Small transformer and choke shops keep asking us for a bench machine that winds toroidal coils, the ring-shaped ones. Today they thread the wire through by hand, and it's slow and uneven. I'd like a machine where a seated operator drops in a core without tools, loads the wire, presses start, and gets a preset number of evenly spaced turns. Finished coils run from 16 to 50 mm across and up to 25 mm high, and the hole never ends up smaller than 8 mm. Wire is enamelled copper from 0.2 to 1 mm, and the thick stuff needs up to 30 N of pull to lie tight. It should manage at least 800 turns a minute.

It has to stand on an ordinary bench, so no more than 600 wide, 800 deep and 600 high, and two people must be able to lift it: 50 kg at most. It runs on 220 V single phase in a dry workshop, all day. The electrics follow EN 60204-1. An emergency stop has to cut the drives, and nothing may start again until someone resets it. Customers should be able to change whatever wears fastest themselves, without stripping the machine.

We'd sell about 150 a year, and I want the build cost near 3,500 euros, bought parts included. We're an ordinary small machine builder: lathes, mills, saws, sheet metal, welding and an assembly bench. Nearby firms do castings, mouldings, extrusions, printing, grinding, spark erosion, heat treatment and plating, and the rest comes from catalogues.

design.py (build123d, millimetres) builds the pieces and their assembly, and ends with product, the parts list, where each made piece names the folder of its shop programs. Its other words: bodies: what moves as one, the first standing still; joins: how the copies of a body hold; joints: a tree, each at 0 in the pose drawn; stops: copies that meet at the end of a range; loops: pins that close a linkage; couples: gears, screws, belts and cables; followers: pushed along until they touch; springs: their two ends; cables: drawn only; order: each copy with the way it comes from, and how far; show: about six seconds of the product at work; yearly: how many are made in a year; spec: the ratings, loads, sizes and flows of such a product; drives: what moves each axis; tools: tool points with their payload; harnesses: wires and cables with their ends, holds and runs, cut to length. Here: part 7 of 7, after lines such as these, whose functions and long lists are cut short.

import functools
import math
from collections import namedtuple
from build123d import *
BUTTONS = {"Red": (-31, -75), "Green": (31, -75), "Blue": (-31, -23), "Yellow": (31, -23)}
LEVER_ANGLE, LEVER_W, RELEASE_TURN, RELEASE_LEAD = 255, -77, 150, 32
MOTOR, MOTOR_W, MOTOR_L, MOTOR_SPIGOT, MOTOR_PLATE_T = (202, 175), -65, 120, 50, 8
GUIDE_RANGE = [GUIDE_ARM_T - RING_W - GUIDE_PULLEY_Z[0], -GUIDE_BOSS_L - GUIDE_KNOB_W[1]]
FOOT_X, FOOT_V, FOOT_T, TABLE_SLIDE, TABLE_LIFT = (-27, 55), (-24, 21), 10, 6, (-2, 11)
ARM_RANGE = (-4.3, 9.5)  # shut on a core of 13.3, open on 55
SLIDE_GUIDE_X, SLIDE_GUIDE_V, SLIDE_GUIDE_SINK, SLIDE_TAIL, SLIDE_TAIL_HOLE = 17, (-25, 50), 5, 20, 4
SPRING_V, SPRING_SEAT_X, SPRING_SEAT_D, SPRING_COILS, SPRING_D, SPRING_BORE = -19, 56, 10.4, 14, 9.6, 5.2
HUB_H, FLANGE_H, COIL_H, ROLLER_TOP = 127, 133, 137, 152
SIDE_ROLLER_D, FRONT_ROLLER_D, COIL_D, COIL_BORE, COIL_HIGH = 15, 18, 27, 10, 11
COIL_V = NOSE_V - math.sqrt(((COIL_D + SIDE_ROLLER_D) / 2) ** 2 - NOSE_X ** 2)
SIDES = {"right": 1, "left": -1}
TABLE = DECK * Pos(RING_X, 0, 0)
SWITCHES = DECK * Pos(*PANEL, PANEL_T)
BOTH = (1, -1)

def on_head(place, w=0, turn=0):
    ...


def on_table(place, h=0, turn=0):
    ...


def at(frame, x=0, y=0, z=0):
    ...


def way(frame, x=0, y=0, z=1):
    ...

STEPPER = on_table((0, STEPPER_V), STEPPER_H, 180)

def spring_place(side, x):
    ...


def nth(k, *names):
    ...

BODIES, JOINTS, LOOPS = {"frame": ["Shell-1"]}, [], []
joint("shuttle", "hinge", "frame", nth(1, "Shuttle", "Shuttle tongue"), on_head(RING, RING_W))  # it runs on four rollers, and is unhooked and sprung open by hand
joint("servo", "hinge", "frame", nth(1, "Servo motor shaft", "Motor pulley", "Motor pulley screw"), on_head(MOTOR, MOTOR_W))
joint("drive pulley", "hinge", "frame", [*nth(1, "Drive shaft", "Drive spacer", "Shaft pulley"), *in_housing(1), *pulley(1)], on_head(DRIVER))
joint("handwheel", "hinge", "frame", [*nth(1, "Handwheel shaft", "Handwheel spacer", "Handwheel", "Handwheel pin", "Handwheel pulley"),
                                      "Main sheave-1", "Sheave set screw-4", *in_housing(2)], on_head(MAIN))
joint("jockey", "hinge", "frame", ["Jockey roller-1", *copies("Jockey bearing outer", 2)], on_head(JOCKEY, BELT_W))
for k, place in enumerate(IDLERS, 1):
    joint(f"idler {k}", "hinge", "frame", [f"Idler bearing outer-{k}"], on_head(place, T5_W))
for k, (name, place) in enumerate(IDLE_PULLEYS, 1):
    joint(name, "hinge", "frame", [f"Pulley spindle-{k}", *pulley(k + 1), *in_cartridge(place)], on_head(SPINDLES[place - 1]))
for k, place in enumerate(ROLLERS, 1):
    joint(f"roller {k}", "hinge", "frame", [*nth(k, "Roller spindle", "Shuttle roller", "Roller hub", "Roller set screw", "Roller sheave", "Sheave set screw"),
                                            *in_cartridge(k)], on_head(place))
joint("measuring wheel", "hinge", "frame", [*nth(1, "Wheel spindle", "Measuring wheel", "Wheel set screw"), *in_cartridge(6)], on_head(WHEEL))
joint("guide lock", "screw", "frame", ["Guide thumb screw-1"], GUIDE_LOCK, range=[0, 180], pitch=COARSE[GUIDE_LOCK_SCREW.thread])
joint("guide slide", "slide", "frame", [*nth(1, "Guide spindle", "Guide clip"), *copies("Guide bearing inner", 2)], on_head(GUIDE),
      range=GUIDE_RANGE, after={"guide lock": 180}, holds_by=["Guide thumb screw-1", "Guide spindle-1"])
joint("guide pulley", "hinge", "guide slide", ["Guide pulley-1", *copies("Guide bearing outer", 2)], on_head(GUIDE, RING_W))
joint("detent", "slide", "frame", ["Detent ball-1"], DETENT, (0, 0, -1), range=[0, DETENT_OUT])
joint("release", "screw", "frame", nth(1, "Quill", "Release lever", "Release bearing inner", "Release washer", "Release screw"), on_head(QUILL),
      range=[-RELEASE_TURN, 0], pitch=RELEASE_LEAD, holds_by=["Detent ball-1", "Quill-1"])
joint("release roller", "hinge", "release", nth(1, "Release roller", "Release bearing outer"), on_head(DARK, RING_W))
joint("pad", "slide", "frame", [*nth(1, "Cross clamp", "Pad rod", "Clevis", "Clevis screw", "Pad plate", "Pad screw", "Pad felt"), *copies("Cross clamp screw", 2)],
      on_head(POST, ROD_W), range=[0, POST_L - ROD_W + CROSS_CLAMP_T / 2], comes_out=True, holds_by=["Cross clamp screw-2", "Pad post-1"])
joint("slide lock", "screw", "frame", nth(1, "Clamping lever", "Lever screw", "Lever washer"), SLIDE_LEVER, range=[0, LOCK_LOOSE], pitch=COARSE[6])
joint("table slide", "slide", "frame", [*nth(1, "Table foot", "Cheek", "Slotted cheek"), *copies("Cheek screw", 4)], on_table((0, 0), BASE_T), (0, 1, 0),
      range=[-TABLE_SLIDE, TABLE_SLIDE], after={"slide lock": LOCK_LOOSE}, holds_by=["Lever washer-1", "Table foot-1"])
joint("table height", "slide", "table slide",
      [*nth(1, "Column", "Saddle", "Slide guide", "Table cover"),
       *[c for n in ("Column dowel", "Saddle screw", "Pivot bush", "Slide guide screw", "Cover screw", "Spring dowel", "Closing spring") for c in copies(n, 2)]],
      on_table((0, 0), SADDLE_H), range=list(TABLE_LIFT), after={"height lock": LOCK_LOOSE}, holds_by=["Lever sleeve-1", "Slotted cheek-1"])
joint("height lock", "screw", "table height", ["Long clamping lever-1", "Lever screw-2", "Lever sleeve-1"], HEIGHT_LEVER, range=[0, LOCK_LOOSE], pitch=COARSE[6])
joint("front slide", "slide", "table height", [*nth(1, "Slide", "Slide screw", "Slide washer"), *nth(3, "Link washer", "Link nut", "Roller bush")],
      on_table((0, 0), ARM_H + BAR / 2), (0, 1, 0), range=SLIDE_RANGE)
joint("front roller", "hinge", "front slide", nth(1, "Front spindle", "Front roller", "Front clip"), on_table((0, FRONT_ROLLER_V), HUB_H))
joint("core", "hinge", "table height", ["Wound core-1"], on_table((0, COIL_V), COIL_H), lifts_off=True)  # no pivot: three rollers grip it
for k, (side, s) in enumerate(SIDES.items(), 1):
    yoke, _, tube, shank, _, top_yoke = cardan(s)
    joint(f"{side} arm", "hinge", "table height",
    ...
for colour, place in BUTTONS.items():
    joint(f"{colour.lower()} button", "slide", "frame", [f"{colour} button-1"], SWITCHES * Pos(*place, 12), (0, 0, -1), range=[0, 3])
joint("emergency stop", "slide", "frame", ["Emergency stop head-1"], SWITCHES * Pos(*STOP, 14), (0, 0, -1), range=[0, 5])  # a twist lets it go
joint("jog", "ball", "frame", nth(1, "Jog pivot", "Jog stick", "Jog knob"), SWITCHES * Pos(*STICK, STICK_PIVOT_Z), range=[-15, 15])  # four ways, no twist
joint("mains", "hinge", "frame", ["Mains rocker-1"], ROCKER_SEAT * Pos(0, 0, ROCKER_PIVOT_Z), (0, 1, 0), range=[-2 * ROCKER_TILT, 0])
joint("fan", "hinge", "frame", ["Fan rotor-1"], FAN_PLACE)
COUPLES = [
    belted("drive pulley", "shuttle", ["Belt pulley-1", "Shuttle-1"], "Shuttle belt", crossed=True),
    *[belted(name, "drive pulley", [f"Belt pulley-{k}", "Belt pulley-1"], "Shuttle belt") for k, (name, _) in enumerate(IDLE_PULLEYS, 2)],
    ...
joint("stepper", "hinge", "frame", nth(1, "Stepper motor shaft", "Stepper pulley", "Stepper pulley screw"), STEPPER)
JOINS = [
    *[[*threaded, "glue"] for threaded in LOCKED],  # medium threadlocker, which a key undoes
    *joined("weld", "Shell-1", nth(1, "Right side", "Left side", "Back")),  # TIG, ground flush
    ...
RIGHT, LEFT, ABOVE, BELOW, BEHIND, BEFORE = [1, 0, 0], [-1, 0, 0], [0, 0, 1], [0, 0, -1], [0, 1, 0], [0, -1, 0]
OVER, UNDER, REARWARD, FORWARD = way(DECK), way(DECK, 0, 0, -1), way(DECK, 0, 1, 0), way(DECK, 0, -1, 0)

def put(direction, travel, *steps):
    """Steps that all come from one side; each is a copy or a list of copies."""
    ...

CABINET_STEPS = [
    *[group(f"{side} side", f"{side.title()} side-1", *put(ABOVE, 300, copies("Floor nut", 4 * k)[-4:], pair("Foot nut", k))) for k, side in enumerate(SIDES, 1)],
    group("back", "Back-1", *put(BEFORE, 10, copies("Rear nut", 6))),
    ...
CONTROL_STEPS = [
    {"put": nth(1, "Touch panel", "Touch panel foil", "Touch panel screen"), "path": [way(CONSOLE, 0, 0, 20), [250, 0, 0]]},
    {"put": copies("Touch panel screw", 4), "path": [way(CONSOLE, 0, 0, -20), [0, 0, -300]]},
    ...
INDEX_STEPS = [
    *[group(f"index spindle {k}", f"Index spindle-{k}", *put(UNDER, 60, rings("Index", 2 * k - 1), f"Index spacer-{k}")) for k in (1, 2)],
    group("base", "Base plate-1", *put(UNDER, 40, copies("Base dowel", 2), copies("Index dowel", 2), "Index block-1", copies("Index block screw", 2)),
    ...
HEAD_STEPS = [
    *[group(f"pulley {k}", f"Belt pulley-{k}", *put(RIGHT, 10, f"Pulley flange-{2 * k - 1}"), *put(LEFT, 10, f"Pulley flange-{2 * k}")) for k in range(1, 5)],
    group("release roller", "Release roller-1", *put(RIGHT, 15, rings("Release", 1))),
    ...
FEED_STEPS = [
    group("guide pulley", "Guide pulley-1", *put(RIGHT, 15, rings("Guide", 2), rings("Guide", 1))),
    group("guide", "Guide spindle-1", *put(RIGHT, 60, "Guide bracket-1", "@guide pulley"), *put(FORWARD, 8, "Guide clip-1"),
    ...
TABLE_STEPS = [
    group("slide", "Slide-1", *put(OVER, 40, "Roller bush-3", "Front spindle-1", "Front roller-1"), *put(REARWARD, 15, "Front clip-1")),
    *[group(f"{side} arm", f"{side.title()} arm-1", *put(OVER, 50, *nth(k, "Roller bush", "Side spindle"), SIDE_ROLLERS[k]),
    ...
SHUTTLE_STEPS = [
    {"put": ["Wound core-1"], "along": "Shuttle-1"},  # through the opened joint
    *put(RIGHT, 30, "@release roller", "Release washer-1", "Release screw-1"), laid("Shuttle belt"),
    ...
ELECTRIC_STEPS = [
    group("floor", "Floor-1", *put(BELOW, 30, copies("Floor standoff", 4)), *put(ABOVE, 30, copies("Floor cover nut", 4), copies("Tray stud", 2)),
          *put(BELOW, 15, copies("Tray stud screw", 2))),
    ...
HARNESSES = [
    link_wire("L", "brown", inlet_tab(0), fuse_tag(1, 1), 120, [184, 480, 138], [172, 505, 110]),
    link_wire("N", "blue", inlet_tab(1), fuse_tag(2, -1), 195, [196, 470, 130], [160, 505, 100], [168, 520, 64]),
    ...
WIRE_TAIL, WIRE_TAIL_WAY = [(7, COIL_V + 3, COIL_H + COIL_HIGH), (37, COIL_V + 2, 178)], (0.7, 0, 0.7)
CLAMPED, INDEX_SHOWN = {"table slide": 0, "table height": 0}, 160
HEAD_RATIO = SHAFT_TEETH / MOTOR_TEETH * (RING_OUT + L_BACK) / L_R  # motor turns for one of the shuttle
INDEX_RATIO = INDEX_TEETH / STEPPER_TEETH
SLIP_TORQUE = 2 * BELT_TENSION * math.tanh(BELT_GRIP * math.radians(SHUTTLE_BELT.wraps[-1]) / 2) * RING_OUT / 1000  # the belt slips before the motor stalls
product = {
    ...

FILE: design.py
    "bodies": BODIES,
    "joins": JOINS,
    "joints": JOINTS,
    "loops": LOOPS,
    "couples": COUPLES,
    "followers": [{"joint": "detent", "between": ["Detent ball-1", "Quill-1"], "toward": -1}],
    "stops": [
        *[{"joint": "release", "at": a, "between": ["Release lever-1", "Release barrel-1"]} for a in (-RELEASE_TURN, 0)],
        *[{"joint": "guide slide", "at": w, "between": [piece, "Guide bracket-1"]} for w, piece in zip(GUIDE_RANGE, nth(1, "Guide pulley", "Guide spindle"))],
        *[{"joint": "table slide", "at": s * TABLE_SLIDE, "between": ["Table foot-1", "Clamping lever-1"]} for s in BOTH],
        {"joint": "table height", "at": TABLE_LIFT[0], "between": ["Column-1", "Table foot-1"]},
        {"joint": "table height", "at": TABLE_LIFT[1], "between": ["Column dowel-2", "Slotted cheek-1"]},
        {"joint": "right arm", "at": ARM_RANGE[0], "between": ["Stop screw-1", "Slide guide-1"]},
        {"joint": "right arm", "at": ARM_RANGE[1], "between": ["Roller bush-3", "Slide guide-1"]},
    ],
    "springs": [{"copy": f"Closing spring-{k}", "from": ["table height", at(spring_place(s, SLIDE_GUIDE_X))], "to": [f"{side} arm", at(spring_place(s, SPRING_SEAT_X))]}
                for k, (side, s) in enumerate(SIDES.items(), 1)],
    "drives": [
        {"joint": "shuttle", "by": ["Servo motor case-1", "Servo motor shaft-1"], "rated": 1.27 * HEAD_RATIO * 0.9, "peak": SLIP_TORQUE,
         "speed": 3000 * 6 / HEAD_RATIO, "brake": False},
        {"joint": "right index", "by": ["Stepper motor case-1", "Stepper motor shaft-1"], "rated": 0.6 * INDEX_RATIO, "peak": 1.2 * INDEX_RATIO,
         "speed": 720, "brake": False},
    ],
    "tools": [{"on": "Side roller-1", "at": at(on_table((0, COIL_V), COIL_H)), "payload_kg": 0.35}],  # a full coil, 50 across and 25 high
    "order": [*CABINET_STEPS, *INDEX_STEPS, *HEAD_STEPS, *put(OVER, 20, "Wire anchor-1", "Wire anchor screw-1"), *FEED_STEPS, *TABLE_STEPS, *SHUTTLE_STEPS,
              *CONTROL_STEPS, *ELECTRIC_STEPS],
    # Mains, 220 V 2.5 A: inlet, two 5 A fuses and the lit switch (mains links), filter (rear loom), then contactor and supply (front loom).
    # Earth: inlet, stud on the back, earth terminals and their rail; from these the filter and supply, the servo drive and motor. A second stud
    # earths the bed plate with head and table (bed earth) and the rear cover (cover earth); the floor has its clinched standoffs.
    # 24 V 4.5 A from the supply to two fuses (front loom). The 4 A fuse feeds the stepper drive through the contactor. The 2 A fuse feeds
    # the bridged terminals 1 to 4, with 0 V on 5 to 8: PLC, safety relay, touch panel (rear loom), fan and buttons. The PLC feeds both sensors.
    # The emergency stop opens both channels of the safety relay. That takes the servo's torque off by two STO inputs, upon which the drive's
    # dynamic brake shorts the motor, and drops the contactor, which cuts the servo drive's mains and the stepper drive's 24 V. After a stop or
    # a loss of mains the relay stays off until the yellow button resets it, through the contactor's mirror contact.
    # Servo motor: servo drive (servo power, servo encoder), pulsed by the PLC (servo command). Stepper motor: stepper drive (front loom, stepper).
    # The touch panel talks to the PLC over RS-485 (panel link).
    # PLC inputs: four buttons and the jog stick (controls, front loom), turn counter (both fibres, amplifier), wire length (length sensor).
    # The red stop button is normally closed and last on the buttons' +24 V chain (EN 60204-1). Both motors run only while X1 has 24 V, so the
    # button or any break in its circuit stops them and bars start and jog; the other buttons are normally open.
    # The one cable is the copper wire's tail on the coil.
    "cables": [{"d": 1, "finish": "copper", "through": [["core", at(TABLE, *p), way(TABLE, *WIRE_TAIL_WAY)] for p in WIRE_TAIL]}],
    "harnesses": HARNESSES,
    "show": [
        {"move": {**CLAMPED, "right index": 0, "right arm": ARM_RANGE[1], "release": -RELEASE_TURN}, "seconds": 0.8},
        {"move": {**CLAMPED, "right index": 0, "right arm": 0, "release": 0}, "seconds": 0.8},
        {"move": {"green button": 3}, "seconds": 0.2},
        {"move": {"green button": 0, "shuttle": 720, "measuring wheel": 1430, "guide pulley": 3700, "fan": 1440}, "seconds": 1.4, "steady": True},
        {"move": {**CLAMPED, "right arm": 0, "shuttle": 3600, "right index": INDEX_SHOWN, "core": -INDEX_SHOWN * SIDE_ROLLER_D / COIL_D,
                  "front roller": INDEX_SHOWN * SIDE_ROLLER_D / FRONT_ROLLER_D, "fan": 4680}, "seconds": 3.2, "steady": True},
    ],
    "spec": {
        "size": [515, 680, 520],
        "grams": 40000,
        "volts": 220, "watts": 550,
        "loads": [{"on": piece, "newtons": 30, "way": UNDER} for piece in ("Side spindle-1", "Guide pulley-1")],  # the pull of a 1 mm wire
        "mates": [["Motor plate-1", "servo 60 input", at(on_head(MOTOR, MOTOR_W)), LEFT], ["Stepper plate-1", "NEMA 23 mount", at(STEPPER), UNDER],
                  ["Switch plate-1", "22 hole", at(SWITCHES, *BUTTONS["Green"]), OVER]],
    },
}
